Our line crews carry tools and spare parts to towers and across rivers on foot.
We need a six-rotor drone (hexacopter) with a cargo box and a tilting camera, which two people can take out of a van and fly.

1. We need 50 a year, built and repaired by our own metal and plastics workshop. The shop can't work carbon laminate, and its tumbler takes nothing longer than 300 mm.
2. Payload is 15 kg, in our foam transport case: 244 x 192 x 92 mm outside, with a finger grip in one end. The case goes in and out by hand while the craft stands on the ground.
3. It runs on the packs that our depots already charge: 44.4 V, 10 Ah, 250 A peak, 106 x 280 x 42 mm, 2.7 kg, each with a 150 A slow fuse. Packs are changed without tools.
4. It hovers for at least 7 minutes with full payload and lands with a fifth of its charge left. For gusts, total thrust is at least twice the loaded weight.
5. If one pack or its supply lead fails in flight, the craft can still hover and land.
6. It takes off from a clear pad 3 m square.
7. It packs down by hand, without tools, and then stands upright in a van space 1.25 m square and 1 m high.
8. It weighs no more than 30 kg without cargo, as two people lift it.
9. A fully loaded landing at 1.5 m/s on grass or gravel leaves no lasting damage.
10. The pilot can aim the camera in flight from 10° above the horizon to 60° below it.
11. It flies in light rain and stands on dusty ground.
12. The drives can be cut by hand at the craft, and from outside the rotors' reach, even if the flight controller has hung.

## Design

**1. Loads from the brief**
- I allow 24.7 kg for the craft with its packs, so it takes off at 39.7 kg, or 389 N. That is 65 N a rotor in hover.
- I size each rotor for 147 N. Six give 882 N, 2.26 times the weight.
- A loaded landing at 1.5 m/s brings 0.5 x 39.7 x 1.5² = 45 J.

**2. Rotors that fit the pad**
- The rotors stand 850 mm from the centre with 30 inch (762 mm) blades. Tips pass each other with 88 mm between them, and the tip circle is 2.46 m.
- 36 inch blades with the same gap need a 2.92 m circle, which leaves 40 mm at the pad's edge. 28 inch blades need about 7 % more hover power.

**3. Direct drive**
- Ideal hover power is 65^1.5 / √(2 x 1.2 x 0.456) = 500 W a rotor. At a rotor efficiency of 0.75 that is 670 W, or 2.35 N m at 2,720 rpm. The motor is rated at 3 N m.
- Full thrust takes 2.27 kW at 4,100 rpm, or 5.3 N m. The motor's peak is 5.6 N m.
- At 120 rpm/V it needs 34 V of the 44.4 V, and 66 A of the controller's 80 A, both before losses. Twice the weight takes only 130 N a rotor, or 4.7 N m, which the motor manages without a reducer, which would add parts that wear. Full thrust rests on an estimated efficiency and is to be tested on low packs.
- Each controller lies on a finned aluminium cap under its motor.

**4. Two packs, two feeds**
- Hover takes 6 x 670 W / 0.8 / 44.4 V = 113 A. Two packs give 20 Ah x 0.8 / 113 A = 8.5 minutes; one gives 4.2.
- Each pack has its own plug and solid-state switch, and both feed one pair of 4 mm copper buses. One pack's 150 A fuse carries the hover alone.
- Each switch also blocks current back from the buses, as otherwise the sound pack would feed a short in the other pack or its lead. The speed controllers are set to let the rotors coast, so no braking current needs that way back.
- Each switch is on only while its own loop is closed through a screw-locked key, an arming switch and a relay in the radio. Any of the three cuts both packs from the drives without the flight controller.
- The buses' feed strips lie 1 mm apart and cross twice, so their fields largely cancel at the compass.

**5. Arms that fold down, halfway out**
- Folding up would let 147 N x 0.4 m = 59 N m of thrust work against the lock. Folding down, with the hinge pin at the bottom, lets thrust press the end faces together.
- The pin lies 561 mm above the floor. A fold 200 mm from the centre would need 696 mm for the hanging arm. At 450 mm the pods hang 115 mm clear, and the packed craft is 1.09 m across.
- The 6 mm pin takes 59 N m / 43 mm = 1.4 kN, or 24 MPa in double shear.
- A collar with an M56 x 2 thread pulls the joint shut in five turns. Over-centre latches would need adjusting as they wear; a thread takes up its own wear. A spring leaf traps the collar until a thumb presses it.
- Disc springs brake the loosened arm with an estimated 4 N m, to be tested.
- The tubes are 40 mm 6061. The inner one, with a 1.2 mm wall, has 99 N m / 1,378 mm³ = 72 MPa at the hub, against a yield of 276. A loaded landing asks more: at 8.2 kN / 39.7 kg = 206 m/s², motor, controller and blades alone (0.915 kg, 675 mm out) bring 127 N m, or 92 MPa. The pod and the arm's swing add to that, so tube and fold still have to be calculated for landing.
- The cables run inside, in waves that pay out as the arm folds.

**6. A hub of plates and blocks**
- Two 3 mm plates, 47 mm apart, hold a milled block at each arm. A one-piece hub would start as a 354 x 333 x 53 mm blank and mostly become chips.
- The buses and switches lie between the plates, the flight controller and radio on top under a printed cover, and the power board below.

**7. Packs above the deck, cargo below**
- A 4 mm 7075 deck is clamped to the four legs. The packs lie on it, less than 100 mm under their plugs. The box hangs beneath, so its rear end is free to be a door.
- Carrying the case above the packs would lengthen the power leads and put the case among them.
- Five rectangular tubes stiffen the box's 2 mm floor.

**8. Legs that are their own spring**
- Spring dampers would add four moving joints. Instead 25 mm struts, 25 x 2 mm skids and hard foam pads flex.
- I expect 11 mm of give, so the peak is 2 x 45 J / 0.011 m = 8.2 kN, or 2 kN a pad.
- The skid then has 2.05 kN x 116 mm / 770 mm³ = 310 MPa at the tee. 7075 yields at 503; 6061, at 276, would bend. On one skid alone, each pad takes √2 times that load, and the skid 440 MPa. On one pad alone the same sum gives 620 MPa, which would bend the skid; how far the craft's tipping eases that, or whether the skid needs a thicker wall, has yet to be worked out.

**9. Camera at the front edge**
- The camera hangs on four silicone isolators, 150 mm ahead of the centre. A 0.1 N m servo turns a head of about 30 g, which needs less than 0.01 N m.

**Making fifty a year**
- No moulds: cover, panels, tray, bus carrier, stand, and the camera's yoke and shell are printed in nylon powder.
- Plates, deck, box, buses, gaskets and spring leaves are laser-cut, and bent where needed.
- Sockets and collars are turned. Root blocks, pods, tees and clamps are milled, with inside corners that suit a cutter.
- Arm and leg tubes are sawn and drilled in jigs, which set the twist between their ends.
- The lower plate, deck and skids are too long for the tumbler, so the edges that hands reach on them are chamfered by cutting.
- Motors, blades, controllers, plugs, servo, radio and flight controller are bought.

**Assembly and service**
1. Screw the posts to the lower plate. Build each pair of legs on its skid, which lines up the tees, screw them to the plate while the glue is wet, and pinch the tees last.
2. Fit carrier, pack sockets, switches and buses from above.
3. Build each arm with its pod, draw in the harness, plug it in at the hub and set its block down.
4. Close the hub with the side panels and the upper plate, then fit electronics, power board, tray and camera.
5. Fit deck and box, cover, packs, and last the propellers.
- With the cover and a side panel off, and for the two front arms the tray too, an arm comes away after two plugs and four bolts. The tray carries no leads, so once the front pack is unplugged and four screws are out, it drops off to show the power board.

**Check against the brief**
1. Shop: met. There is no carbon laminate, and nothing over 300 mm is tumbled. Aluminium costs an estimated 1.5 kg over laminate.
2. Payload and case: the case fits, with 6 mm to each side wall, 1 mm at each end and 8 mm above. The box is 204 mm wide inside, as at 202 mm the heads of the door's rivets would leave only 0.1 mm a side. They leave 1.1 mm, and sliding the case in and out by hand is to be tested. The box is slotted, so rain reaches the case; whether it may get wet isn't answered yet.
3. Packs: met, held by hook-and-loop straps and hand plugs, except that the depots' chargers must fit the pack plug, and theirs isn't known yet.
4. Hover 8.5 minutes, thrust 2.26 times the weight: calculated, to be tested. At full thrust the drives' efficiency falls to about 0.75, so they take 6 x 2.27 kW / 0.75 / 44.4 V = 410 A, or 205 A a pack, and the fuses allow it only briefly.
5. One pack lost: met for hover if the pack or its lead goes open, 113 A on a 150 A fuse, but not for full thrust. With a fifth of its charge left, one pack lasts about a minute; from what height that allows a landing has to be calculated. If the pack or its lead shorts, its switch keeps the other pack's current out of the fault; this is to be tested. Missed for a short behind the switches: one on the buses, or in an arm, which has no fuse of its own, can take down both packs. An arm's fuse has to carry 410 A / 6 = 68 A at full thrust, break a short that both packs feed, and open before their own fuses and protection. Only 22 mm lie between the plus bus's ring and an arm's socket, so the fuse and its place have to be worked out before release, and a landing with one rotor dead has to be tested. The model still lacks the arm fuses.
6. Pad: met, 2.46 m.
7. Packed size: met, 1.09 m across and 0.83 m high.
8. Mass: 24.7 kg estimated, to be weighed.
9. Landing at 1.5 m/s: to be tested, above all the pads' stiffness, once the arms and a landing on one pad have been calculated. At 2 m/s I expect the deck and the box's brims to come close to yield in spots, so there is no reserve beyond that. On ice the pads slide and the struts bend more.
10. Camera: met, 20° up to 90° down. Straight down, the deck's front edge covers about half the picture; at 60° it stays some 30° off the lens's axis. At 10° up, the front blades sweep to some 6° from it; the pilots have yet to agree to that.
11. Rain and dust: to be tested. The cover has a gasket, the fold an O-ring and each pod's cap a drain. Each outer arm tube has an 8 mm drain hole in its underside, as water would stand below one at mid-height. Full thrust puts 147 N x 210 mm / 1,165 mm³ = 26 MPa on the tube there, or some 80 MPa at the hole's edge, against a yield of 276. The hub's side panels have no seals and need them before release, as the buses behind are bare.
12. Stop: met, by key or arming switch at the craft and by radio from outside. Key and switch sit on the hub, inside the ring of rotors, so while these turn only the radio is safe to use. Whether a hand stop is also wanted outside that ring has to be asked.

design.py (build123d, millimetres) builds the pieces and their assembly, and ends with product, the parts list, where each made piece names the folder of its shop programs. Its other words: bodies: what moves as one, the first standing still; joins: how the copies of a body hold; joints: a tree, each at 0 in the pose drawn; after: joints that move first; holds_by: the pair that keeps a setting, or hand, or load; stops: copies that meet at the end of a range; cables: drawn only; order: each copy with the way it comes from, and how far; show: about six seconds of the product at work; limbs: a latch, tab or flap that bends as part of its piece; carries: the load of its use; yearly: how many are made in a year; spec: the ratings, loads, sizes and flows of such a product; drives: what moves each axis; tools: tool points with their payload; balances: it walks, flies, swims or balances. Part 1 of 4:

FILE: design.py
"""Atom-1700 folding hexacopter with cargo box and tilting camera."""

import math

from build123d import *


# ---------------------------------------------------------------- layout
ARMS, ARM_STEP = 6, 60
ROTOR_R, ARM_Z = 850, 578
HANDS = (1, -1) * 3  # 1: anticlockwise from above
PROP_ANGLES = (0, 90, 0, 105, 105, -30)  # each propeller's heading from +X
GLUE, CLAMP_PLAY = 0.3, 0.2  # over the tube's diameter; drawn tube to EN 754-7 is up to 0.15 over size
PRINT_GLUE = 0.2  # bond line in a printed socket, on the diameter
LEAD_IN, EDGE_BREAK = 0.5, 0.3
CLEAR = {2.2: 2.6, 2.9: 3.4, 3: 3.4, 4: 4.5, 5: 5.5, 6: 6.6}
PILOT = {2.2: 1.7, 2.9: 2.3}
DOWEL_D, PIN_PLAY, PIN_PRESS, PINCH_SLIT = 4, 0.1, 0.02, 3
SPRING_WASHERS, WASHER_T = {4: (9, 4.3), 6: (12, 6.4)}, 0.5  # DIN 137

# ---------------------------------------------------------------- hub (z from the arm plane)
HUB_ARM_FACE, HUB_LONG_FACE = 177, 166.5
PLATE_T, HUB_GAP = 3, 47
HUB_IN, HUB_OUT = HUB_GAP / 2, HUB_GAP / 2 + PLATE_T
ROOT_R, ROOT_LEN, ROOT_W = 138.5, 73, 58
ROOT_WALL, ROOT_WEB, ROOT_CORNER, ROOT_BOLT_X, ROOT_BOLT_Y = 10, 2, 6.5, 30.5, 24.5  # behind the root block's outer face
ROOT_DOWEL_X = (ROOT_WALL - ROOT_LEN) / 2
POST_D, POST_R, POST_Y, POST_THREAD = 10, 158.5, 31, 10
PANEL_T, PANEL_PLAY = 2, 0.2
SWITCH_Z, KEY_Z, CORD_Y = -5, 12, -56
COVER_LAP, COVER_WALL, COVER_SKIRT, COVER_TOP = 3, 2, 21, 96
COVER_SEAM, COVER_SEAM_W, COVER_SEAM_DEPTH = 66, 1, 0.4
SEAL_W, SEAL_T, SEAL_GAP = 3.2, 3, 2  # cover gasket
WELL_R, WELL_D, WELL_BORE, WELL_FLOOR, WELL_SEAL_T = 148, 11.5, 8, 3, 0.5  # screw wells in the roof
WELL_HOLE = 3.8  # wide, as the print's shrinkage scatters across the hub; the sealing washer covers it
ANTENNAS, ANTENNA_LEN, SMA_D = [(-60, 90), (60, 90)], 160, 6.35
ANTENNA_PAD_D, ANTENNA_PAD_T = 30, 6  # the roof is thicker under each antenna
# Each antenna screws onto an SMA bulkhead jack, whose hexagon lies in a pocket of the roof
SMA_PITCH, SMA_FLATS, SMA_NUT_T, SMA_ENGAGE, JACK_HEX_T, JACK_THREAD, FERRULE_D, FERRULE_LEN = 0.706, 8, 2, 5, 3, 11, 4.5, 8
JACK_Z = COVER_TOP - ANTENNA_PAD_T + JACK_HEX_T
COAX_D, COIL_AT, COIL_R, COIL_TURNS, COIL_PITCH = 2.5, (96, 66), 22, 1.75, 3  # the slack that lets the cover be lifted off and laid aside
TRAY_W, TRAY_FRONT, TRAY_REAR, TRAY_H, TRAY_WALL = 132, -120, 52, 21, 2
TRAY_Z = -HUB_OUT - TRAY_H
TRAY_SCREWS = [(x, y) for x in (-57, 57) for y in (-111, 43)]
TRAY_NOTCH_X, TRAY_NOTCH = 44, 3.5  # open to the rim, for the camera's lead

# Power distribution
BUS_T, BUS_STRIP, BUS_PLUS_Z, INSULATOR_T, INSULATOR_RIM = 4, 14, -9, 1, 2
BUS_MINUS_Z = BUS_PLUS_Z + BUS_T + INSULATOR_T
PLUS_R, MINUS_R, RING_WIDTH, PLUS_SKEW = 36, 22, 12, 15  # the plus terminals stand aside of the minus leads, so a key reaches every screw
BUS_BASE_T, BUS_POST_D, BUS_POST_ANGLES, BUS_RIB_W, BUS_RIB_H, CRADLE_WALL, CARRIER_SCREW_R = 2.5, 7.5, (30, 150, 210, 330), 3, 10, 2, 75
# The minus bus lies close on the plus bus, and their tongues cross twice like a twisted pair, so the field of each feed cancels by itself at the compass
PLUS_KNEE, PLUS_ROOT, MINUS_KNEE, MINUS_ROOT = (15, 54), (-8, 35), (-14, 44), (4, 22)
LUG_T, ARM_LUG, GROUND_LUG, GROUND_ANGLE, GROUND_DROP = 1, (21, 6), (15, 3.2), 110, 22  # a lug's length from the screw, and its barrel's diameter
BRANCH_R, BRANCH_SIZE, BRANCH_PLUG_LEN, BRANCH_PITCH, BRANCH_PIN = 64, (21, 10, 21), 11, 11, 4.5  # an XT90 pair for each arm
BRANCH_Z = (BUS_MINUS_Z + BUS_PLUS_Z + ARM_LUG[1]) / 2 + BUS_T
ENDS = (-1, 1)  # the front and the rear feed: each has a socket and a switch, side by side on the lower plate
SOCKET_X, BREAKER_X, FEED_MINUS_Y, FEED_PLUS_Y, FEED_OUT_Y = 15, -11, 74, 94, 70
SOCKET_SIZE, SOCKET_DOWN, SOCKET_EAR, SOCKET_PLAY, SHROUD_WALL, SHROUD_DEPTH, SHROUD_KEY = (40, 18), 25, 25, 0.6, 1.5, 16, 5
POLE_D, POLE_LEN, PLUG_H, PACK_LEAD_D = 7, 12, 24, 8
BREAKER_SIZE, BREAKER_SCREW_X, STUD_D, STUD_H, STUD_THREAD, AUX_X = (54, 24), 21, 12, 2, 10, -14
STUD_TOP = BUS_PLUS_Z + HUB_IN
# The power board hangs face down from the lower plate, with its plugs at its edges; the tray is only its lid
BOARD_SIZE, BOARD_CORNER, BOARD_T, BOARD_Y, BOARD_HOLE_D, STANDOFF_D, STANDOFF_LEN = (88, 108), 3, 1.6, -6, 3.2, 4.2, 8
BOARD_Z = -HUB_IN - STANDOFF_LEN
BOARD_HOLES = [(x, y) for x in (-39.5, 39.5) for y in (-49.5, 49.5)]
BOARD_PLUG_X, BOARD_PLUG_H, CRIMP_OUT, BOARD_RISER_X = 35, 3.4, 4, 57
BOARD_PLUGS = {"front": (-1, 22), "rear": (-1, -34), "pilot": (1, 22), "radio": (1, -34), "camera": (1, 38)}  # which edge, and where along it

# Avionics under the cover
ISOLATOR_D, ISOLATOR_H, ISOLATOR_WALL = 12, 12, 1  # hollow silicone balls: the flight controller rides at 20 Hz, the rotors turn at 45 Hz and more
PILOT_ISOLATORS = [(x, y) for x in (-32, 32) for y in (-42, 42)]
DAMP_SIZE, DAMP_T = (78, 102), 3
PILOT_SIZE, RADIO_SIZE, RADIO_Y = (46, 76, 15), (54, 56, 20), 104
RADIO_JACK_Y, RADIO_JACK_Z, RADIO_JACK_LEN = -16, 13, 8
EAR_OUT, EAR_T = 5, 3
PILOT_Z = HUB_OUT + ISOLATOR_H + DAMP_T
GNSS_Z, GNSS_D, GNSS_H = 75, 50, 15  # the compass stands on the hub's axis, where the fields of the feeds and arms cancel
GNSS_LEGS, GNSS_LEG_D, GNSS_DECK_T, GNSS_ROOM = [(x, y) for x in (-48, 48) for y in (-41, 41)], 10, 3, 78
SIGNAL_RISER, PANEL_RISER, VIDEO_RISER, BUZZER_RISER = (70, 10), (0, -133), (24, -147), (-24, 147)
RISER_D, CARRIER_PILOT_D, BUZZER_D, BUZZER_H = 12, 26, 24, 8

# ---------------------------------------------------------------- arm and fold (x from the joint face)
TUBE_D, INNER_WALL, OUTER_WALL = 40, 1.2, 1
SOCKET_BORE = TUBE_D + GLUE
INNER_TUBE_FROM, INNER_TUBE_LEN, OUTER_TUBE_LEN = 102, 335, 325
FOLD_R, DRAIN_R, DRAIN_D = 442, 640, 8
SLEEVE_D, INNER_END, OUTER_END = 45, -45, 81
BAND_W, BAND_DEPTH, INNER_BAND_X = 2, 0.7, -27  # the groove round the inner sleeve
TIE_FROM, TIE_W = 82, 13  # the strap that ties the folded blades to the arm is wound on the tube in flight
INNER_FLOOR, OUTER_FLOOR = INNER_TUBE_FROM + INNER_TUBE_LEN - FOLD_R, 24
COLLAR_D, COLLAR_FROM, COLLAR_TO, COLLAR_CHAMFER = 62, -10, 42, 1
# The collar is a union nut: it screws onto the inner socket and its lip pulls the outer socket's shoulder; hinge and thread lie under it
KNUCKLE_D, SHOULDER_X, INNER_WAY, OUTER_WAY, LINER_BORE, LINER_LEN = 53, 38, 18, 28, 15, 9
LOCK_D, LOCK_PITCH, LOCK_FROM, LOCK_CHAMFER, LOCK_TRAVEL = 56, 2, -11.5, 1.2, 30
LOCK_TURNS = LOCK_TRAVEL / LOCK_PITCH
COLLAR_BORE, COLLAR_LIP_D, RELIEF_D, RELIEF_W = 53.4, 45.5, 56.5, 3.5
RECESS_D, RECESS_X = 51.2, 40.5  # the rim of this recess in the collar's end traps the catch's tip
RING_X, RING_W, RING_ROOT, RING_BORE, RING_CORD = 35, 2.65, 50.4, 50, 1.8
# The greased O-ring passes clear of the thread's core, and a cone with a rounded edge leads it into the bore (ISO 3601-2)
LOCK_CORE, RING_LEAD_D, RING_LEAD_ANGLE, RING_LEAD_ROUND = 54.2, 55, 15, 2
RING_LEAD_END = RELIEF_W + (RING_LEAD_D - COLLAR_BORE) / 2 / math.tan(math.radians(RING_LEAD_ANGLE))
PIN_D, PIN_LEN, PIN_X, PIN_Z, PIN_SPOT = 6, 28, 8, -17, 8
HEEL_Z, HEEL_LEN = PIN_Z - PIN_X, 20  # the flat that meets the joint face when the arm hangs
TONGUE_W, TONGUE_R, FORK_DEPTH, FORK_R, BUSH_D, BUSH_PRESS = 10, 7.5, 16, 8.5, 8, 0.03
# A disc spring on each side of the tongue presses a plate on the fork: 980 N, which brakes the arm with about 4 N m
DISC_D, DISC_BORE, DISC_T, DISC_GAP, DISC_DRAWN, BRAKE_T, BRAKE_PLAY = 15, 8.2, 0.8, 0.9, 1.1, 1, 0.1
FORK_W = TONGUE_W + 2 * (DISC_GAP + BRAKE_T)
BUSH_LEN = FORK_W - 2 * BRAKE_PLAY
FORK_LEAD, FORK_LEAD_ANGLE = 0.8, 30  # the free springs lift each plate 0.3; a ramp on each cheek presses it home
# Blind rivets swell to fill their holes, so they clock the tubes without play, and leave the cable way free
RIVET_HOLE, RIVET_HEAD, RIVET_BULB, RIVET_GRIP, INNER_FLAT, OUTER_FLAT = 4.1, 8, 5.5, 3.1, 21.7, 21.9
INNER_RIVET_X, OUTER_RIVET_X = -35, RECESS_X + LOCK_TRAVEL + RIVET_HEAD / 2  # the outer heads stop the loosened collar
INNER_FLAT_TO, OUTER_FLAT_FROM = INNER_RIVET_X + 6, OUTER_RIVET_X - 6
LEAF_T, LEAF_W, LEAF_TAIL, LEAF_ROOT, LEAF_LEN, LEAF_ANGLE, LEAF_BEND_R = 0.6, 10, 6, 5, 28.5, 6, 3
LEAF_KNEE = LEAF_ROOT + (LEAF_BEND_R + LEAF_T / 2) * math.tan(math.radians(LEAF_ANGLE / 2))
CHANNEL_W, CHANNEL_FROM, CHANNEL_CORNER, CHANNEL_FLOOR = LEAF_W + 0.1, SHOULDER_X + 0.3, 2.1, OUTER_FLAT - LEAF_T  # keeps the leaf from turning

# ---------------------------------------------------------------- pod (origin on the rotor axis, in the arm plane)
POD_D, POD_TOP, POD_BOTTOM, POD_WALL, POD_DECK = 92, 12, -13, 2, 3
POD_SLEEVE_D, POD_SLEEVE_FROM, POD_NECK_X, POD_FILLET = 46, -99, -55, 5.5
POD_FLOOR = FOLD_R + OUTER_FLOOR + OUTER_TUBE_LEN - ROTOR_R
POD_EAR_Y, POD_EAR_H, POD_EAR_ROOT, PINCH_Y, PINCH_XS, LOCATOR_X, LOCATOR_D = 32, 14, 12, 27, (-92, -78), -79, 3
SLIT_W, SLIT_SAW, SLIT_END = 1.6, 40, (-75, 37.5)
BAND_XS, POD_BAND_W, BAND_SAW, BAND_GAP = (-91, -69), 4, 20, 40
POD_BORE = TUBE_D + CLAMP_PLAY
POD_WAY_D, POD_WAY_Z = 18, -2  # cable way
PHASE_R, PHASE_ANGLE, PHASE_HOLE, PHASE_D, PHASE_SQUEEZE, PHASE_SLIT = 34.5, 100, 15, 6.5, 1, 0.5  # the hole passes the motor's plug
CAP_SCREW_R, CAP_BOSS_R, CAP_THREAD = 41.5, 4, 9
CAP_T, FIN_H, FIN_D, FIN_FROM, FIN_GAP, FIN_PITCH, FIN_GAPS, FIN_CHAMFER = 3, 6, 88, -22, 5, 7, 10, 5
CAP_Z = POD_BOTTOM - CAP_T
ESC_SIZE, ESC_X, ESC_CORNER, ESC_RECESS, ESC_PAD_T = (52, 38, 17.5), 1, 8, 0.5, 0.2
ESC_Z, ESC_IN = POD_BOTTOM - ESC_RECESS + ESC_PAD_T, ESC_X - ESC_SIZE[0] / 2
# The controller's plugs: the motor's at its side, the arm's at its inner end, each slim enough for the cable ways
PHASE_PLUG_AT, PHASE_PLUG_D, PHASE_PLUG_LEN, PHASE_SOCKET_LEN, PHASE_PIN, PHASE_PIN_R = (-4, -26.5, -5.5), 14, 15, 12, 3.5, 3.7
BULLET_D, BULLET_LEN, BULLET_PIN, BULLET_Y, BULLET_Z, PIN_DEPTH = 8, 10, 5, 4.5, -4.5, 8
SIGNAL_PLUG_D, SIGNAL_PLUG_Z = 5, 1.3
LENS_X, LENS_SIZE, LENS_WALL, LENS_SCREW_Y, LENS_GASKET_T, LENS_GAP = -39, (30, 44, 18), 1.6, 15, 1, 0.8
LAMP_SIZE, LAMP_T, LAMP_WIRE_X, LAMP_WIRE_Y = (25, 39), 1.6, 7, 1.85

# The motor is bought complete and balanced
STATOR_D, STATOR_Z, STATOR_H, SLOTS = 81, 17, 20, 36
BASE_D, BASE_PILOT, BASE_Z, BASE_TOP, BASE_PCD, BASE_THREAD = 54, 32, 10.6, 38.5, 40, 9
BELL_D, BELL_FROM, BELL_TOP, BELL_SEAM, SEAM_DEPTH, BELL_UNDER, BELL_WEB, BELL_CHAMFER = 90, 13.5, 47, 43, 0.4, 40, 3, 2.5
BELL_HUB_D, BELL_BORE, MAGNET_BORE = 40, 87, 82
VENTS, VENT_RADII, SPOKE_W, VENT_CORNER = 6, (22, 39), 7, 3.5
SHAFT_D, SHAFT_HEAD_D, SHAFT_HEAD_H, SHAFT_BORE, SHAFT_PLAY = 15, 20, 2.5, 9, 0.05

# ---------------------------------------------------------------- propeller
YOKE_W, YOKE_T, PIVOT_R, PROP_PCD = 32, 10, 37, 30
YOKE_WINDOW_X, YOKE_WINDOW, YOKE_BORE, YOKE_PILOT_DEPTH, YOKE_SINK, YOKE_SINK_D = 21, (20, 7), 14, 3, 4.5, 7.5
BLADE_T, BLADE_SLEEVE_D, BLADE_WASHER_T = 8, 10, 2
WAVE_T, WAVE_DRAWN = 0.6, 0.8  # a wave washer is 1.3 free and 0.6 fitted; its envelope stands 0.1 into each face
BLADE_SWING = (-138, 137)  # an anticlockwise blade folds until it meets the yoke or the cap
BLADE_SLEEVE_OUT, BLADE_SLEEVE_BORE = BLADE_SLEEVE_D - 0.1, 6.1
BLADE_SLEEVE_LEN = BLADE_WASHER_T + BLADE_T + WAVE_T
PROP_CAP_W, PROP_CAP_T, PROP_CAP_HOLE = 30, 3, 6.2
YOKE_TOP = BELL_TOP + YOKE_T
BLADE_Z = YOKE_TOP + BLADE_WASHER_T + BLADE_T / 2
# From the pivot: place, chord, thickness, camber in % of the chord, pitch angle
BLADE_ROWS = [(7, 24, 7, 0, 0, 0), (24, 27, 6.8, 0, 0, 0), (45, 42, 6.4, 2.5, 14, 0), (75, 62, 6, 4.5, 21, 1), (110, 68, 5.4, 4.5, 17.5, 2), (160, 66, 4.6, 4.5, 13.5, 2),
              (220, 57, 3.9, 4.5, 10.5, 0), (280, 45, 3.1, 4.5, 8.5, -3), (325, 31, 2.2, 4.5, 7.5, -7), (344, 13, 1.2, 4.5, 7, -11)]

# ---------------------------------------------------------------- landing gear (z along the leg, from the skid)
SKID_X, SKID_LEN, SKID_D, LEG_Y, LEG_SPLAY = 290, 500, 25, 82, 17.5
PAD_D, PAD_LEN = 50, 75
SKID_Z = PAD_D / 2
STRUT_D, STRUT_WALL, STRUT_LEN, SKID_WALL = 25, 1.5, 517, 2
SKID_BORE = SKID_D - 2 * SKID_WALL
SPLAY = math.radians(LEG_SPLAY)
LEG_RUN = (ARM_Z - HUB_OUT - SKID_Z) / math.cos(SPLAY)
LEG_TOP_X = SKID_X - LEG_RUN * math.sin(SPLAY)
LEG_SOCKET_D, LEG_FLAT = 32, 14.5
TEE_D, TEE_NECK, TEE_TOP, TEE_FLOOR, TEE_BOLT_Z, TEE_EAR, TEE_EAR_H, TEE_PINCH_X, TEE_FILLET = 34, 20, 48, 17, 35, 28, 15, 22.5, 5.5
TEE_ROUND_D = LEG_SOCKET_D - 0.2
HIP_D, HIP_HEAD, HIP_END, HIP_BOLT_Z, HIP_SCREW, HIP_FLAT_W = 37, -16, -52, -38, 8.5, 14
HIP_FLOOR = TEE_FLOOR + STRUT_LEN - LEG_RUN
GRIP_Z, GRIP_D, GRIP_H, GRIP_LUG, GRIP_LUG_W, GRIP_FILLET = 383, 35, 22, -36, 28, 5.5
GRIP_EAR, GRIP_EAR_W, GRIP_PINCH_Y = -28, 20, -22  # the slit lies in an ear of its own, so the deck's screws don't hold it open
GRIP_RUN = (GRIP_Z - SKID_Z) / math.cos(SPLAY)
GRIP_X = SKID_X - GRIP_RUN * math.sin(SPLAY)

# ---------------------------------------------------------------- deck, packs and cargo box
DECK_Z, DECK_T, DECK_W, DECK_L = 366, 4, 326, 304
DECK_SCREW_X, DECK_SCREW_Y = 151, 8
PACK_SIZE, PACK_X, PACK_PAD_T, PACK_VOLTS = (106, 280, 42), 54, 1.5, 44.4
PACK_Z = DECK_Z + PACK_PAD_T
PACK_TOP = PACK_Z + PACK_SIZE[2]
STOP_D, STOP_H, STOP_PLAY = 10, 10, 0.5  # end stops before and behind the packs
PACK_STOPS = [(x, end * (PACK_SIZE[1] / 2 + STOP_PLAY + STOP_D / 2)) for x in (-PACK_X, PACK_X) for end in ENDS]
STRAP_YS, STRAP_XS, STRAP_W, STRAP_T, STRAP_PLAY = (-125, 125), (126, 136), 20, 1.5, 0.4
DECK_WINDOW, DECK_WINDOW_STEP = (76, 52), 64  # under the packs
BOX_W, BOX_L, BOX_H, BOX_T, BOX_FLANGE = 208, 250, 112, 2, 19  # wide enough for the case to pass the door rivets' heads
BOX_TOP = DECK_Z - DECK_T
BOX_Z = BOX_TOP - BOX_H
BOX_SCREWS = [(x, side * y) for x in (-113, 113) for side in (-1, 1) for y in (20, 50, 80, 110)]
VENT_Z, VENT_STEP, VENT_X, VENT_SLOT = 60, 28, 40, (58, 13)
FLOOR_SLOT, FLOOR_SLOT_STEP = (30, 13), 42
# The case stands on five tubes that are bonded and riveted across the floor; the last lies next to the latch
RIBS, RIB_STEP, RIB_LEN, RIB_W, RIB_H, RIB_WALL, RIB_RIVET_X = 5, 55, 196, 20, 10, 1.5, 88
RIB_YS = [(k - (RIBS - 1) / 2) * RIB_STEP for k in range(RIBS)]
RIB_RIVETS = [(x, y) for y in RIB_YS for x in (-RIB_RIVET_X, RIB_RIVET_X)]
CARGO_Z = BOX_Z + BOX_T + RIB_H
SIDE_HOLE_D, SIDE_HOLE_Y = 16, 70
END_FLANGE, END_PLAY, END_FOOT, END_SCREW_IN, END_SCREW_ZS, CLINCH_HOLE = 20, 0.1, 4.2, 12, (20, 92), 4.2
# The rear end is a door that swings up on two friction rivets; its foot lies on a tongue of the floor, where a spring plunger holds it
DOOR_FOOT, DOOR_TOP, DOOR_PIVOT_IN, DOOR_PIVOT_Z = 6.5, 108, 8, 100
HASP_W, HASP_LEN, LATCH_OUT, LATCH_EYE, LATCH_SEAT, LATCH_FLARE = 40, 20, 11, 5.5, 8, 9.6
LATCH_PIN_D, LATCH_PIN_UP, LATCH_TIP, LATCH_STROKE, LATCH_BODY, LATCH_NECK, LATCH_KNOB = 5, 7.5, 1, 8, (11, 14), 1, (16, 5)
CARGO_SIZE, LASH_X, LASH_W, CARGO_GRIP = (192, 244, 92), 45, 7, (70, 30, 25)  # the case fills the box; a finger well in its end

# ---------------------------------------------------------------- camera (origin on the tilt axis)
CAMERA_AT = (0, -150, -100)
HEAD_D, HEAD_W, HEAD_FACE = 34, 33, -9
BOSS_D, BOSS_FROM, BOSS_TO, STEM_D, YOKE_CLEAR = 24, 17.5, 29, 18, 21
CAMERA_ISOLATORS = [(x, y) for x in (-14, 14) for y in (-8, 18)]
CAMERA_PAD_Z = -HUB_OUT - ISOLATOR_H - CAMERA_AT[2]
SERVO_D, SERVO_SHAFT, SERVO_EAR_Y, TRUNNION_X, TILT_BUSH_D = 20, 6, 16, 10, 5.5
MODULE_W, MODULE_L, OPTIC_D, LEAD_GROOVE = 14, 16, 10, 2
BEZEL_D, BEZEL_T, BEZEL_SCREW_Z = 28, 3, 10.5

BASE = (Align.CENTER, Align.CENTER, Align.MIN)
HANG = (Align.CENTER, Align.CENTER, Align.MAX)
UP, DOWN = (0, 0, 1), (0, 0, -1)


def turn(point, angle):
    """A point of the plan, turned about the origin."""
    c, s = math.cos(math.radians(angle)), math.sin(math.radians(angle))
    return (point[0] * c - point[1] * s, point[0] * s + point[1] * c)


def around(points, start=0, count=ARMS):
    return [turn(p, start + 360 / count * k) for k in range(count) for p in points]


def half_section(points, axis="Z"):
    """The half section of a round piece, from (diameter, place along the axis)."""
    with BuildSketch(Plane.XZ) as section:
        Polygon(*[(d / 2, z) if axis == "Z" else (z, d / 2) for d, z in points], align=None)
    return section.sketch


def rims(piece, d):
    """The round edges of that diameter."""
    return piece.edges().filter_by(GeomType.CIRCLE).filter_by(lambda edge: math.isclose(edge.radius, d / 2))


def cut_edges(plate):
    """The edges of a plate's outline and windows on both faces, without its round holes."""
    faces = plate.faces().sort_by(Axis.Z)
    return [edge for face in (faces[0], faces[-1]) for edge in face.edges() if not edge.is_closed]


def hub_outline(inset=0):
    arm, long = HUB_ARM_FACE - inset, HUB_LONG_FACE - inset
    half = 2 * (long - arm * math.cos(math.radians(ARM_STEP / 2)))
    with BuildSketch() as outline:
        Polygon(*around([(arm, -half), (arm, half)]), align=None)
    return outline.sketch


ROOT_PATTERN = [(x, y) for x in (-ROOT_BOLT_X, ROOT_BOLT_X) for y in (-ROOT_BOLT_Y, ROOT_BOLT_Y)]
ROOT_BOLTS = around([(ROOT_R + x, y) for x, y in ROOT_PATTERN])
POSTS = around([(POST_R, -POST_Y), (POST_R, POST_Y)], 30)
WELLS = around([(WELL_R, 0)], 30)
HIP_PATTERN = [(x, y) for x in (-HIP_SCREW, HIP_SCREW) for y in (-HIP_SCREW, HIP_SCREW)]
HIP_SCREWS = around([(LEG_TOP_X + x, leg + y) for leg in (-LEG_Y, LEG_Y) for x, y in HIP_PATTERN], count=2)
DECK_SCREWS = around([(DECK_SCREW_X, leg + y) for leg in (-LEG_Y, LEG_Y) for y in (-DECK_SCREW_Y, DECK_SCREW_Y)], count=2)
CARRIER_SCREWS = around([(CARRIER_SCREW_R, 0)], count=3)
MINUS_POSTS, PLUS_POSTS = [[turn((r, 0), angle) for angle in BUS_POST_ANGLES] for r in (MINUS_R, PLUS_R)]
PLUS_SKEWS = (-PLUS_SKEW, -PLUS_SKEW, PLUS_SKEW) * 2
PLUS_TAPS = [turn((PLUS_R, 0), ARM_STEP * k + skew) for k, skew in enumerate(PLUS_SKEWS)]
GROUND_TAPS = [(MINUS_KNEE[0], end * MINUS_KNEE[1]) for end in ENDS]
MINUS_TAPS = around([(MINUS_R, 0)]) + GROUND_TAPS
PLUS_WAY, MINUS_WAY = [(BREAKER_X, FEED_OUT_Y), PLUS_KNEE, PLUS_ROOT], [(SOCKET_X, FEED_MINUS_Y), MINUS_KNEE, MINUS_ROOT]
PLUS_FEEDS, MINUS_FEEDS = [[(x, end * y) for end in ENDS] for x, y in (PLUS_WAY[0], MINUS_WAY[0])]
SOCKET_Y, BREAKER_Y = (FEED_MINUS_Y + FEED_PLUS_Y) / 2, (FEED_OUT_Y + FEED_PLUS_Y) / 2
PACK_SOCKETS = [Pos(SOCKET_X, end * SOCKET_Y) * Rot(0, 0, 90 * end) for end in ENDS]
SOCKET_SCREWS = [(SOCKET_X, end * (SOCKET_Y + side * SOCKET_EAR)) for end in ENDS for side in (-1, 1)]
BREAKER_SCREWS = [(BREAKER_X, end * (BREAKER_Y + side * BREAKER_SCREW_X)) for end in ENDS for side in (-1, 1)]
STANDOFFS = [(x, BOARD_Y - y) for x, y in BOARD_HOLES]
RISERS = {name: (side * BOARD_RISER_X, BOARD_Y - y) for name, (side, y) in BOARD_PLUGS.items()}
THROUGH_RISERS = [RISERS["pilot"], RISERS["radio"], VIDEO_RISER]
LOWER_RISERS = [*THROUGH_RISERS, RISERS["front"], RISERS["rear"]]
UPPER_RISERS = [*THROUGH_RISERS, PANEL_RISER, BUZZER_RISER, *around([SIGNAL_RISER])]
CAMERA_STUDS = [(x, y + CAMERA_AT[1]) for x, y in CAMERA_ISOLATORS]
PILOT_SCREWS = [(0, side * (PILOT_SIZE[1] / 2 + EAR_OUT)) for side in (-1, 1)]
RADIO_SCREWS = [(0, RADIO_Y + side * (RADIO_SIZE[1] / 2 + EAR_OUT)) for side in (-1, 1)]
CAP_SCREWS = around([(CAP_SCREW_R, 0)], 45, 4)
MOTOR_SCREWS = around([(BASE_PCD / 2, 0)], 45, 4)
PROP_SCREWS = around([(PROP_PCD / 2, 0)], 45, 4)
PIVOTS = [(PIVOT_R, 0), (-PIVOT_R, 0)]
LENS_SCREWS = [(0, -LENS_SCREW_Y), (0, LENS_SCREW_Y)]
PHASE_AT = turn((PHASE_R, 0), PHASE_ANGLE)
LOWER_TAPS = TRAY_SCREWS + CAMERA_STUDS + SOCKET_SCREWS
UPPER_TAPS = WELLS + PILOT_ISOLATORS + RADIO_SCREWS + GNSS_LEGS


# ================================================================ hub
def socket_window():
    with BuildSketch() as window:
        RectangleRounded(*[size + SOCKET_PLAY for size in SOCKET_SIZE], 2)
    return window.sketch


def make_lower_plate():
    with BuildPart() as plate:
        with BuildSketch():
            add(hub_outline())
            with Locations(*ROOT_BOLTS):
                Circle(CLEAR[5] / 2, mode=Mode.SUBTRACT)
            with Locations(*POSTS, *HIP_SCREWS):
                Circle(CLEAR[4] / 2, mode=Mode.SUBTRACT)
            with Locations(*CARRIER_SCREWS, *BREAKER_SCREWS):
                Circle(CLEAR[3] / 2, mode=Mode.SUBTRACT)
            with Locations(*LOWER_TAPS):
                Circle(3 / 2, mode=Mode.SUBTRACT)
            # The power board's standoffs, the bus carrier's pilot and the cable ways
            with Locations(*STANDOFFS):
                Circle(STANDOFF_D / 2, mode=Mode.SUBTRACT)
            Circle(CARRIER_PILOT_D / 2, mode=Mode.SUBTRACT)
            with Locations(*LOWER_RISERS):
                Circle(RISER_D / 2, mode=Mode.SUBTRACT)
            with Locations(*PACK_SOCKETS):
                add(socket_window(), mode=Mode.SUBTRACT)
        extrude(amount=PLATE_T)
        chamfer(cut_edges(plate), EDGE_BREAK)
    return plate.part


def make_upper_plate():
    with BuildPart() as plate:
        with BuildSketch():
            add(hub_outline())
            with Locations(*ROOT_BOLTS):
                Circle(CLEAR[5] / 2, mode=Mode.SUBTRACT)
            with Locations(*POSTS):
                Circle(CLEAR[4] / 2, mode=Mode.SUBTRACT)
            with Locations(*UPPER_TAPS):
                Circle(3 / 2, mode=Mode.SUBTRACT)
            # Lightening windows and cable ways
            Circle(36, mode=Mode.SUBTRACT)
            with PolarLocations(ROOT_R, ARMS):
                RectangleRounded(46, 36, 8, mode=Mode.SUBTRACT)
            with Locations(*[Rot(0, 0, angle) * Pos(114, 0) for angle in (30, 150, 210, 330)]):
                RectangleRounded(48, 46, 10, mode=Mode.SUBTRACT)
            with Locations(*UPPER_RISERS):
                Circle(RISER_D / 2, mode=Mode.SUBTRACT)
        extrude(amount=PLATE_T)
    return plate.part


def root_pocket():
    with BuildSketch() as pocket:
        RectangleRounded(ROOT_LEN - 2 * ROOT_WALL, ROOT_W - 2 * ROOT_WEB, ROOT_CORNER)
    return pocket.sketch


def make_root_block():
    """Two walls carry the tube; the webs between them turn the arm's moment into push and pull in the hub plates."""
    with BuildPart() as block:
        Box(ROOT_LEN, ROOT_W, HUB_GAP)
        with Locations(Plane.YZ):
            Hole(SOCKET_BORE / 2)
        chamfer(rims(block, SOCKET_BORE), LEAD_IN)
        extrude(root_pocket(), HUB_IN, both=True, mode=Mode.SUBTRACT)
        with Locations(*ROOT_PATTERN):
            Hole(CLEAR[5] / 2)
        with Locations((ROOT_DOWEL_X, 0)):  # for the dowel that clocks the tube
            Cylinder((DOWEL_D - PIN_PRESS) / 2, HUB_IN, align=HANG, mode=Mode.SUBTRACT)
    return block.part


def make_spacer_post():
    with BuildPart() as post:
        Cylinder(POST_D / 2, HUB_GAP)
        chamfer(post.edges().filter_by(GeomType.CIRCLE), LEAD_IN)
        with Locations(Pos(0, 0, HUB_IN), Pos(0, 0, -HUB_IN) * Rot(180, 0, 0)):
            Cylinder(4 / 2, POST_THREAD, align=HANG, mode=Mode.SUBTRACT)
            Cylinder(3.3 / 2, POST_THREAD + 3, align=HANG, mode=Mode.SUBTRACT)
        Cylinder(3 / 2, POST_D, rotation=(0, 90, 0), mode=Mode.SUBTRACT)
    return post.part


def make_side_panel():
    inner = HUB_LONG_FACE - PANEL_T
    reach = [(x / 2 - ROOT_W / 2 - PANEL_PLAY) / math.cos(math.radians(ARM_STEP / 2)) for x in (HUB_LONG_FACE, inner)]
    with BuildPart() as panel:
        with BuildSketch():
            Polygon((HUB_LONG_FACE, -reach[0]), (HUB_LONG_FACE, reach[0]), (inner, reach[1]), (inner, -reach[1]), align=None)
        extrude(amount=HUB_IN - PANEL_PLAY, both=True)
        with BuildSketch():  # saddles on the posts
            with Locations((inner - 1.5, -POST_Y), (inner - 1.5, POST_Y)):
                Rectangle(3, POST_D)
            with Locations((POST_R, -POST_Y), (POST_R, POST_Y)):
                Circle(POST_D / 2, mode=Mode.SUBTRACT)
        extrude(amount=8, both=True)
        with Locations(Plane.YZ.offset(HUB_LONG_FACE)), Locations((-POST_Y, 0), (POST_Y, 0)):
            Hole(CLEAR[3] / 2)
    return panel.part


def make_switch_panel():
    with BuildPart() as panel:
        add(make_side_panel())
        with BuildSketch(Plane.YZ.offset(HUB_LONG_FACE)):
            for spot, d in (((0, SWITCH_Z), 6.2), ((0, KEY_Z), 8.2), ((CORD_Y, 0), 4)):
                with Locations(spot):
                    Circle(d / 2)
        extrude(amount=-PANEL_T, mode=Mode.SUBTRACT)
    return panel.part


def make_buzzer_panel():
    with BuildPart() as panel:
        add(make_side_panel())
        with Locations(Plane.YZ.offset(HUB_LONG_FACE)):  # at the rear
            Cylinder(BUZZER_D / 2 + 2, BUZZER_H - 2, align=HANG)
            Hole((BUZZER_D + PRINT_GLUE) / 2)
    return panel.part


def make_cover():
    roof = COVER_TOP - COVER_WALL
    ledge = HUB_OUT + SEAL_GAP
    with BuildPart() as cover:
        extrude(Pos(0, 0, COVER_SKIRT) * hub_outline(-COVER_LAP), COVER_TOP - COVER_SKIRT)
        for inset, low, high in ((COVER_WALL - COVER_LAP, COVER_SKIRT, ledge), (SEAL_W, ledge, ledge + COVER_WALL), (COVER_WALL - COVER_LAP, ledge + COVER_WALL, roof)):
            extrude(Pos(0, 0, low) * hub_outline(inset), high - low, mode=Mode.SUBTRACT)
        with BuildSketch(Plane.XY.offset(COVER_SEAM)):
            add(hub_outline(-2 * COVER_LAP))
            add(hub_outline(COVER_SEAM_DEPTH - COVER_LAP), mode=Mode.SUBTRACT)
        extrude(amount=COVER_SEAM_W / 2, both=True, mode=Mode.SUBTRACT)
        with BuildSketch(Plane.XY.offset(roof)):  # roof ribs, and a ring round the receiver
            with PolarLocations(0, ARMS // 2):
                Rectangle(2 * (HUB_ARM_FACE + COVER_LAP) - COVER_WALL, COVER_WALL)
            Circle(GNSS_ROOM / 2 + COVER_WALL)
            Circle(GNSS_ROOM / 2, mode=Mode.SUBTRACT)
        extrude(amount=-6)
        with Locations(*[(x, y, COVER_TOP) for x, y in WELLS]):
            Cylinder(WELL_D / 2, COVER_TOP - HUB_OUT, align=HANG)
            CounterBoreHole(WELL_HOLE / 2, WELL_BORE / 2, COVER_TOP - HUB_OUT - WELL_FLOOR + WELL_SEAL_T)
        with Locations(*[(x, y, COVER_TOP) for x, y in ANTENNAS]):
            Cylinder(ANTENNA_PAD_D / 2, ANTENNA_PAD_T, align=HANG)
            Hole(6.5 / 2)  # SMA bulkhead
        with BuildSketch(Plane.XY.offset(JACK_Z)), Locations(*ANTENNAS):
            RegularPolygon(SMA_FLATS / 2 + PRINT_GLUE, 6, major_radius=False)
        extrude(amount=-JACK_HEX_T, mode=Mode.SUBTRACT)
    return cover.part


def make_cover_gasket():
    with BuildPart() as gasket:
        with BuildSketch():
            add(hub_outline())
            add(hub_outline(SEAL_W), mode=Mode.SUBTRACT)
        extrude(amount=SEAL_T)
    return gasket.part


def make_belly_tray():
    length, floor = TRAY_REAR - TRAY_FRONT, TRAY_Z + TRAY_WALL
    with BuildPart() as tray:
        with BuildSketch(Plane.XY.offset(TRAY_Z)), Locations((0, TRAY_FRONT + length / 2)):
            RectangleRounded(TRAY_W, length, 5)
        extrude(amount=TRAY_H)
        with BuildSketch(Plane.XY.offset(floor)), Locations((0, TRAY_FRONT + length / 2)):
            RectangleRounded(TRAY_W - 2 * TRAY_WALL, length - 2 * TRAY_WALL, 5 - TRAY_WALL)
        extrude(amount=TRAY_H, mode=Mode.SUBTRACT)
        with Locations(*[Pos(x, y, TRAY_Z) * Rot(180, 0, 0) for x, y in TRAY_SCREWS]):
            Cylinder(WELL_D / 2, TRAY_H, align=HANG)
            CounterBoreHole(CLEAR[3] / 2, WELL_BORE / 2, TRAY_H - WELL_FLOOR)
        with BuildSketch(Plane.XY.offset(TRAY_Z)), Locations(PACK_SOCKETS[0]):  # the tray slips off over the front socket
            add(socket_window())
        extrude(amount=TRAY_WALL, mode=Mode.SUBTRACT)
        with Locations((TRAY_NOTCH_X, TRAY_FRONT, -HUB_OUT)):
            Box(TRAY_NOTCH, 4 * TRAY_WALL, TRAY_NOTCH, align=HANG, mode=Mode.SUBTRACT)
    return tray.part


def bus_plan(r, way, holes, rim=0):
    """A ring with a cranked tongue to each feed. holes: (places, diameter)."""
    with BuildSketch() as plan:
        Circle(r + RING_WIDTH / 2 + rim)
        for end in ENDS:
            for (x0, y0), (x1, y1) in zip(way, way[1:]):
                SlotCenterPoint(((x0 + x1) / 2, end * (y0 + y1) / 2), (x1, end * y1), BUS_STRIP + 2 * rim)
        Circle(r - RING_WIDTH / 2 - rim, mode=Mode.SUBTRACT)
        for spots, d in holes:
            with Locations(*spots):
                Circle(d / 2, mode=Mode.SUBTRACT)
    return plan.sketch


def make_minus_bus():
    with BuildPart() as bus:
        extrude(bus_plan(MINUS_R, MINUS_WAY, [(MINUS_FEEDS, CLEAR[6]), (MINUS_POSTS, CLEAR[2.9]), (MINUS_TAPS, 4)]), BUS_T)
    return bus.part


def make_plus_bus():
    with BuildPart() as bus:
        extrude(bus_plan(PLUS_R, PLUS_WAY, [(PLUS_FEEDS, CLEAR[6]), (PLUS_POSTS, CLEAR[2.9]), (PLUS_TAPS, 4)]), BUS_T)
    return bus.part


def make_bus_insulator():
    """Lies under the minus bus and stands out all round it; the pillars and the screws' tips pass through."""
    with BuildPart() as sheet:
        extrude(bus_plan(MINUS_R, MINUS_WAY, [(MINUS_FEEDS, BUS_STRIP + 0.4), (MINUS_POSTS, CLEAR[2.9]), (MINUS_TAPS, CLEAR[4])], INSULATOR_RIM), INSULATOR_T)
    return sheet.part


def make_feed_link():
    """From a socket's plus terminal to its switch."""
    with BuildPart() as link:
        with BuildSketch():
            SlotCenterToCenter(SOCKET_X - BREAKER_X, BUS_STRIP)
            with GridLocations(SOCKET_X - BREAKER_X, 0, 2, 1):
                Circle(CLEAR[6] / 2, mode=Mode.SUBTRACT)
        extrude(amount=BUS_T)
    return link.part


PILLAR_H = BUS_MINUS_Z - BUS_PLUS_Z


def make_feed_pillar():
    """From a socket's minus terminal up to the minus bus."""
    return make_ring(BUS_STRIP, CLEAR[6], PILLAR_H)


def make_bus_carrier():
    length, width, height = BRANCH_SIZE
    spoke = BRANCH_R + length - MINUS_R
    with BuildPart() as carrier:
        with Locations((0, 0, -HUB_IN)):
            Cylinder(PLUS_R + RING_WIDTH / 2, BUS_BASE_T, align=BASE)
            Cylinder(CARRIER_PILOT_D / 2 - 0.3, PLATE_T, align=HANG)
            with PolarLocations(MINUS_R + spoke / 2, ARMS):  # ribbed spokes
                Box(spoke, width, BUS_BASE_T, align=BASE)
                Box(spoke, BUS_RIB_W, BUS_RIB_H, align=BASE)
        Hole(CARRIER_PILOT_D / 2 - 2)
        with Locations((0, 0, BRANCH_Z)), PolarLocations(BRANCH_R + length / 2, ARMS):  # cradles for the arms' sockets
            Box(length, BUS_RIB_W, BRANCH_Z + HUB_IN, align=HANG)
            Box(length, width + 2 * CRADLE_WALL, height / 2 + CRADLE_WALL, align=HANG)
            Box(length, width + PRINT_GLUE, height, mode=Mode.SUBTRACT)
        with Locations(*[(x, y, -HUB_IN) for x, y in CARRIER_SCREWS]):
            Cylinder(BUS_POST_D / 2, BUS_RIB_H, align=BASE)
            Cylinder(PILOT[2.9] / 2, BUS_RIB_H - CRADLE_WALL, align=BASE, mode=Mode.SUBTRACT)
        for posts, top in ((MINUS_POSTS, BUS_MINUS_Z - INSULATOR_T), (PLUS_POSTS, BUS_PLUS_Z)):
            with Locations(*[(x, y, top) for x, y in posts]):
                Cylinder(BUS_POST_D / 2, top + HUB_IN, align=HANG)
                Cylinder(PILOT[2.9] / 2, BUS_RIB_H + 1, align=HANG, mode=Mode.SUBTRACT)
    return carrier.part


def make_damping_plate():
    with BuildPart() as plate:
        with BuildSketch():
            RectangleRounded(*DAMP_SIZE, 7)
            RectangleRounded(32, 56, 8, mode=Mode.SUBTRACT)
            with Locations(*PILOT_ISOLATORS):
                Circle(CLEAR[3] / 2, mode=Mode.SUBTRACT)
            with Locations(*PILOT_SCREWS):
                Circle(3 / 2, mode=Mode.SUBTRACT)
        extrude(amount=DAMP_T)
    return plate.part


def make_receiver_stand():
    """A bridge over the flight controller, screwed down through its hollow legs."""
    x, y = GNSS_LEGS[-1]
    with BuildPart() as stand:
        with BuildSketch(Plane.XY.offset(GNSS_Z)):
            for side in (-1, 1):
                Rectangle(2 * math.hypot(x, y), GNSS_LEG_D - 2, rotation=side * math.degrees(math.atan2(y, x)))
        extrude(amount=-GNSS_DECK_T)
        with Locations((0, 0, GNSS_Z + 2)):
            Cylinder(GNSS_D / 2 + 2, GNSS_DECK_T + 2, align=HANG)
            Cylinder(GNSS_D / 2 + 0.3, 2, align=HANG, mode=Mode.SUBTRACT)
        with Locations(*[(*leg, GNSS_Z) for leg in GNSS_LEGS]):
            Cylinder(GNSS_LEG_D / 2, GNSS_Z - HUB_OUT, align=HANG)
            CounterBoreHole(CLEAR[3] / 2, 6.5 / 2, GNSS_Z - HUB_OUT - WELL_FLOOR)
    return stand.part


def make_power_board():
    with BuildPart() as board:
        with BuildSketch():
            RectangleRounded(*BOARD_SIZE, BOARD_CORNER)
            with Locations(*BOARD_HOLES):
                Circle(BOARD_HOLE_D / 2, mode=Mode.SUBTRACT)
        extrude(amount=BOARD_T)
    return board.part


# ================================================================ arms
INNER_TUBE_HOLES = {"dowel": ROOT_R + ROOT_DOWEL_X - INNER_TUBE_FROM, "rivet": FOLD_R + INNER_RIVET_X - INNER_TUBE_FROM}
OUTER_TUBE_HOLES = {"rivet": OUTER_RIVET_X - OUTER_FLOOR, "drain": DRAIN_R - FOLD_R - OUTER_FLOOR, "locator": OUTER_TUBE_LEN + LOCATOR_X - POD_FLOOR}


def tube_section(d, wall, plane):
    with BuildSketch(plane) as section:
        Circle(d / 2)
        Circle(d / 2 - wall, mode=Mode.SUBTRACT)
    return section.sketch


def make_inner_tube():
    with BuildPart() as tube:
        extrude(tube_section(TUBE_D, INNER_WALL, Plane.YZ), INNER_TUBE_LEN)
        with Locations((INNER_TUBE_HOLES["dowel"], 0, 0)):
            Cylinder((DOWEL_D + PIN_PLAY) / 2, TUBE_D, align=HANG, mode=Mode.SUBTRACT)
        with Locations(Plane.XZ), Locations((INNER_TUBE_HOLES["rivet"], 0)):
            Hole(RIVET_HOLE / 2)
    return tube.part


def make_outer_tube():
    with BuildPart() as tube:
        extrude(tube_section(TUBE_D, OUTER_WALL, Plane.YZ), OUTER_TUBE_LEN)
        with Locations(Plane.XZ):
            with Locations((OUTER_TUBE_HOLES["rivet"], 0)):
                Hole(RIVET_HOLE / 2)
            with Locations((OUTER_TUBE_HOLES["locator"], 0)):
                Cylinder((LOCATOR_D + PIN_PLAY) / 2, TUBE_D, align=BASE, mode=Mode.SUBTRACT)
        with Locations((OUTER_TUBE_HOLES["drain"], 0, 0)):  # in the underside, so no water stands in the tube
            Cylinder(DRAIN_D / 2, TUBE_D, align=HANG, mode=Mode.SUBTRACT)
    return tube.part


TONGUE_END, LOCK_NOSE, BAND_ROOT = PIN_X + TONGUE_R, LOCK_D - 2 * LOCK_CHAMFER, SLEEVE_D - 2 * BAND_DEPTH
INNER_SOCKET_OUT = [(SLEEVE_D - 1, INNER_END), (SLEEVE_D, INNER_END + LEAD_IN), (SLEEVE_D, LOCK_FROM), (LOCK_NOSE, LOCK_FROM), (LOCK_D, LOCK_FROM + LOCK_CHAMFER), (LOCK_D, -LOCK_CHAMFER),
                    (LOCK_NOSE, 0), (KNUCKLE_D, 0), (KNUCKLE_D, TONGUE_END)]
INNER_SOCKET_IN = [(INNER_WAY, TONGUE_END), (INNER_WAY, INNER_FLOOR), (SOCKET_BORE, INNER_FLOOR), (SOCKET_BORE, INNER_END + LEAD_IN), (SOCKET_BORE + 1, INNER_END)]
OUTER_SOCKET_OUT = [(KNUCKLE_D - 1, 0), (KNUCKLE_D, LEAD_IN), (KNUCKLE_D, SHOULDER_X - EDGE_BREAK), (KNUCKLE_D - 2 * EDGE_BREAK, SHOULDER_X), (SLEEVE_D, SHOULDER_X),
                    (SLEEVE_D, OUTER_END - LEAD_IN), (SLEEVE_D - 1, OUTER_END)]
OUTER_SOCKET_IN = [(SOCKET_BORE + 1, OUTER_END), (SOCKET_BORE, OUTER_END - LEAD_IN), (SOCKET_BORE, OUTER_FLOOR), (OUTER_WAY, OUTER_FLOOR), (OUTER_WAY, 1), (OUTER_WAY + 2, 0)]
COLLAR_OUT = [(COLLAR_D - 2 * COLLAR_CHAMFER, COLLAR_FROM), (COLLAR_D, COLLAR_FROM + COLLAR_CHAMFER), (COLLAR_D, COLLAR_TO - COLLAR_CHAMFER), (COLLAR_D - 2 * COLLAR_CHAMFER, COLLAR_TO)]
COLLAR_IN = [(RECESS_D, COLLAR_TO), (RECESS_D, RECESS_X), (COLLAR_LIP_D, RECESS_X), (COLLAR_LIP_D, SHOULDER_X), (COLLAR_BORE, SHOULDER_X), (COLLAR_BORE, RING_LEAD_END), (RING_LEAD_D, RELIEF_W),
             (RELIEF_D, RELIEF_W), (RELIEF_D, 0), (LOCK_D, 0), (LOCK_D, COLLAR_FROM + (RELIEF_D - LOCK_D) / 2), (RELIEF_D, COLLAR_FROM)]
BOTH_SIDES = [Plane.XZ, Plane.XZ.reverse()]


def ring_groove(x, root):
    return tube_section(COLLAR_D, (COLLAR_D - root) / 2, Plane.YZ.offset(x))

def tongue_profile(back):
    """About the hinge pin: round in front, square behind."""
    with BuildSketch() as profile:
        Circle(TONGUE_R)
        Rectangle(back, 2 * TONGUE_R, align=(Align.MAX, Align.CENTER))
    return profile.sketch


def make_inner_socket():
    with BuildPart() as socket:
        revolve(half_section(INNER_SOCKET_OUT + INNER_SOCKET_IN, "X"), Axis.X)
        extrude(ring_groove(INNER_BAND_X, BAND_ROOT), BAND_W / 2, both=True, mode=Mode.SUBTRACT)
        with BuildPart(mode=Mode.SUBTRACT):  # all but the tongue goes, back to the joint face
            Box(KNUCKLE_D, LOCK_D, LOCK_D, align=(Align.MIN, Align.CENTER, Align.CENTER))
            extrude(Plane.XZ * Pos(PIN_X, PIN_Z) * tongue_profile(PIN_X), TONGUE_W / 2, both=True, mode=Mode.SUBTRACT)
        with Locations(*[side.offset(INNER_FLAT) for side in BOTH_SIDES]), Locations((INNER_FLAT_TO, 0)):
            Box(SLEEVE_D, SLEEVE_D, 4, align=(Align.MAX, Align.CENTER, Align.MIN), mode=Mode.SUBTRACT)
        with Locations(Plane.XZ):
            with Locations((PIN_X, PIN_Z)):
                Hole(BUSH_D / 2)
            with Locations((INNER_RIVET_X, 0)):
                Hole(RIVET_HOLE / 2)
    return socket.part


def leaf_channel():
    with BuildSketch() as channel, Locations((CHANNEL_FROM, 0)):
        RectangleRounded(OUTER_END + LEAF_TAIL - CHANNEL_FROM, CHANNEL_W, CHANNEL_CORNER, align=(Align.MIN, Align.CENTER))
    return channel.sketch


def make_outer_socket():
    with BuildPart() as socket:
        revolve(half_section(OUTER_SOCKET_OUT + OUTER_SOCKET_IN, "X"), Axis.X)
        extrude(ring_groove(RING_X, RING_ROOT), RING_W / 2, both=True, mode=Mode.SUBTRACT)
        Box(FORK_DEPTH, FORK_W, KNUCKLE_D, align=(Align.MIN, Align.CENTER, Align.MAX), mode=Mode.SUBTRACT)  # the fork's slot
        with BuildSketch():  # its lead-in
            mouth, ramp = FORK_W / 2 + FORK_LEAD, FORK_LEAD / math.tan(math.radians(FORK_LEAD_ANGLE))
            Polygon((0, -mouth), (ramp, -FORK_W / 2), (ramp, FORK_W / 2), (0, mouth), align=None)
        extrude(amount=-KNUCKLE_D, mode=Mode.SUBTRACT)
        with Locations((0, 0, HEEL_Z)):
            Box(HEEL_LEN, KNUCKLE_D, FORK_R, align=(Align.MIN, Align.CENTER, Align.MAX), mode=Mode.SUBTRACT)
        with BuildSketch(Plane.XZ), Locations((FORK_R, FORK_R + HEEL_Z)):  # the heel that swings past the inner face
            Rectangle(FORK_R + 1, FORK_R + 1, align=(Align.MAX, Align.MAX))
            Circle(FORK_R, mode=Mode.SUBTRACT)
        extrude(amount=KNUCKLE_D, both=True, mode=Mode.SUBTRACT)
        with Locations((PIN_X, 0, PIN_Z)), Locations(*[side.offset(PIN_LEN / 2) for side in BOTH_SIDES]):
            Cylinder(PIN_SPOT / 2, KNUCKLE_D, align=BASE, mode=Mode.SUBTRACT)
        with Locations(Plane.XZ.offset(OUTER_FLAT)), Locations((OUTER_FLAT_FROM, 0)):
            Box(OUTER_END, SLEEVE_D, 4, align=(Align.MIN, Align.CENTER, Align.MIN), mode=Mode.SUBTRACT)
        extrude(Plane.XZ.reverse().offset(CHANNEL_FLOOR) * leaf_channel(), 4, mode=Mode.SUBTRACT)
        with Locations(Plane.XZ):
            with Locations((PIN_X, PIN_Z)):
                Hole((PIN_D - PIN_PRESS) / 2)
            with Locations((OUTER_RIVET_X, 0)):
                Hole(RIVET_HOLE / 2)
    return socket.part


def make_friction_plate():
    """Its square back lies at the joint face, so it stands still while the fork turns on it."""
    with BuildPart() as plate:
        extrude(tongue_profile(PIN_X - BRAKE_PLAY), BRAKE_T)
        Hole(DISC_BORE / 2)
    return plate.part


def make_lock_collar():
    with BuildPart() as collar:
        revolve(half_section(COLLAR_OUT + COLLAR_IN, "X"), Axis.X)
        fillet(rims(collar, COLLAR_BORE).sort_by(Axis.X)[0], RING_LEAD_ROUND)
    return collar.part


def make_catch_leaf():
    """Lies on z = 0 with its rivet hole at the origin. The free end rises toward +x, into the collar's recess, until a thumb presses it flat."""
    with BuildPart() as leaf:
        with BuildSketch(Plane.XZ):
            with BuildLine():
                root = Line((-LEAF_TAIL, LEAF_T / 2), (LEAF_ROOT, LEAF_T / 2))
                bend = JernArc(root @ 1, (1, 0), LEAF_BEND_R + LEAF_T / 2, LEAF_ANGLE)
                PolarLine(bend @ 1, LEAF_LEN, LEAF_ANGLE)
            trace(line_width=LEAF_T)
        extrude(amount=LEAF_W / 2, both=True)
        Hole(RIVET_HOLE / 2)
    return leaf.part


# ================================================================ pods and motors
def pod_plan():
    with BuildSketch() as plan:
        Circle(POD_D / 2)
        Rectangle(-POD_NECK_X, POD_SLEEVE_D, align=(Align.MAX, Align.CENTER))
        fillet(plan.vertices().filter_by_position(Axis.X, POD_NECK_X + 1, 0), POD_FILLET)
    return plan.sketch


def pod_room():
    with BuildSketch() as room:
        Circle(POD_D / 2 - POD_WALL)
        with Locations(*CAP_SCREWS):
            Circle(CAP_BOSS_R, mode=Mode.SUBTRACT)
        fillet([v for v in room.vertices() if min(math.dist((v.X, v.Y), p) for p in CAP_SCREWS) < CAP_BOSS_R + 0.1], POD_FILLET)
    return room.sketch


def pod_sleeve():
    """The sleeve's section, which runs out straight to the root of the pinch ear."""
    r = POD_SLEEVE_D / 2
    x, y = turn((r, 0), 2 * math.degrees(math.atan(POD_EAR_ROOT / r)))
    with BuildSketch() as section:
        Circle(r)
        Polygon((0, 0), (x, -y), (r, -POD_EAR_ROOT), (r, POD_EAR_ROOT), (x, y), align=None)
    return section.sketch


def pod_ear():
    side = POD_SLEEVE_D / 2
    with BuildSketch() as ear:
        with Locations((POD_SLEEVE_FROM, 0)):
            Rectangle(POD_NECK_X - POD_SLEEVE_FROM, POD_EAR_Y, align=(Align.MIN, Align.MIN))
        with Locations((POD_NECK_X, side)):
            Rectangle(POD_FILLET, POD_FILLET, align=(Align.MIN, Align.MIN))
        with Locations((POD_NECK_X + POD_FILLET, side + POD_FILLET)):
            Circle(POD_FILLET, mode=Mode.SUBTRACT)
    return ear.sketch


BAND_PATH_R = POD_SLEEVE_D / 2 - BAND_DEPTH + BAND_SAW / 2
PILOT_FLOOR = BASE_Z - 0.1


def make_pod_housing():
    with BuildPart() as pod:
        extrude(Pos(0, 0, POD_BOTTOM) * pod_plan(), POD_TOP - POD_BOTTOM)
        extrude(Plane.YZ.offset(POD_SLEEVE_FROM) * pod_sleeve(), POD_NECK_X - POD_SLEEVE_FROM)
        extrude(pod_ear(), POD_EAR_H / 2, both=True)
        extrude(Pos(0, 0, POD_BOTTOM) * pod_room(), POD_TOP - POD_DECK - POD_BOTTOM, mode=Mode.SUBTRACT)
        with Locations(Plane.YZ.offset(POD_SLEEVE_FROM)):
            Cylinder(POD_BORE / 2, POD_FLOOR - POD_SLEEVE_FROM, align=BASE, mode=Mode.SUBTRACT)
            Cone(POD_BORE / 2 + LEAD_IN, POD_BORE / 2, LEAD_IN, align=BASE, mode=Mode.SUBTRACT)
            with Locations((0, POD_WAY_Z)):
                Cylinder(POD_WAY_D / 2, -POD_SLEEVE_FROM - POD_D / 4, align=BASE, mode=Mode.SUBTRACT)
        with BuildSketch(), Locations(((POD_SLEEVE_FROM - SLIT_SAW + SLIT_END[0]) / 2, SLIT_END[1])):  # the pinch slit
            SlotCenterToCenter(SLIT_END[0] - POD_SLEEVE_FROM + SLIT_SAW, SLIT_SAW)
        extrude(amount=SLIT_W / 2, both=True, mode=Mode.SUBTRACT)
        for x in BAND_XS:
            with BuildSketch(Plane.YZ.offset(x)):
                with BuildLine() as path:
                    CenterArc((0, 0), BAND_PATH_R, BAND_GAP, 360 - 2 * BAND_GAP)
                SlotArc(path.wire(), BAND_SAW)
            extrude(amount=POD_BAND_W / 2, both=True, mode=Mode.SUBTRACT)
        with Locations(*[(x, PINCH_Y, 0) for x in PINCH_XS]):
            Cylinder(CLEAR[4] / 2, POD_EAR_H, align=BASE, mode=Mode.SUBTRACT)
            Hole(4 / 2)
        with Locations(Plane.XZ), Locations((LOCATOR_X, 0)):
            Cylinder(LOCATOR_D / 2, POD_SLEEVE_D, align=BASE, mode=Mode.SUBTRACT)
        with Locations((0, 0, POD_TOP)):
            Cylinder(BASE_PILOT / 2, POD_TOP - PILOT_FLOOR, align=HANG, mode=Mode.SUBTRACT)
            with Locations(*MOTOR_SCREWS):
                Hole(CLEAR[4] / 2)
            with Locations(PHASE_AT):
                Cylinder(PHASE_HOLE / 2, POD_DECK, align=HANG, mode=Mode.SUBTRACT)
        chamfer(rims(pod, BASE_PILOT).sort_by(Axis.Z)[-1], EDGE_BREAK)
        with Locations(*[(x, y, POD_BOTTOM) for x, y in CAP_SCREWS]):
            Cylinder(3 / 2, CAP_THREAD, align=BASE, mode=Mode.SUBTRACT)
            Cylinder(2.5 / 2, CAP_THREAD + 2, align=BASE, mode=Mode.SUBTRACT)
    return pod.part
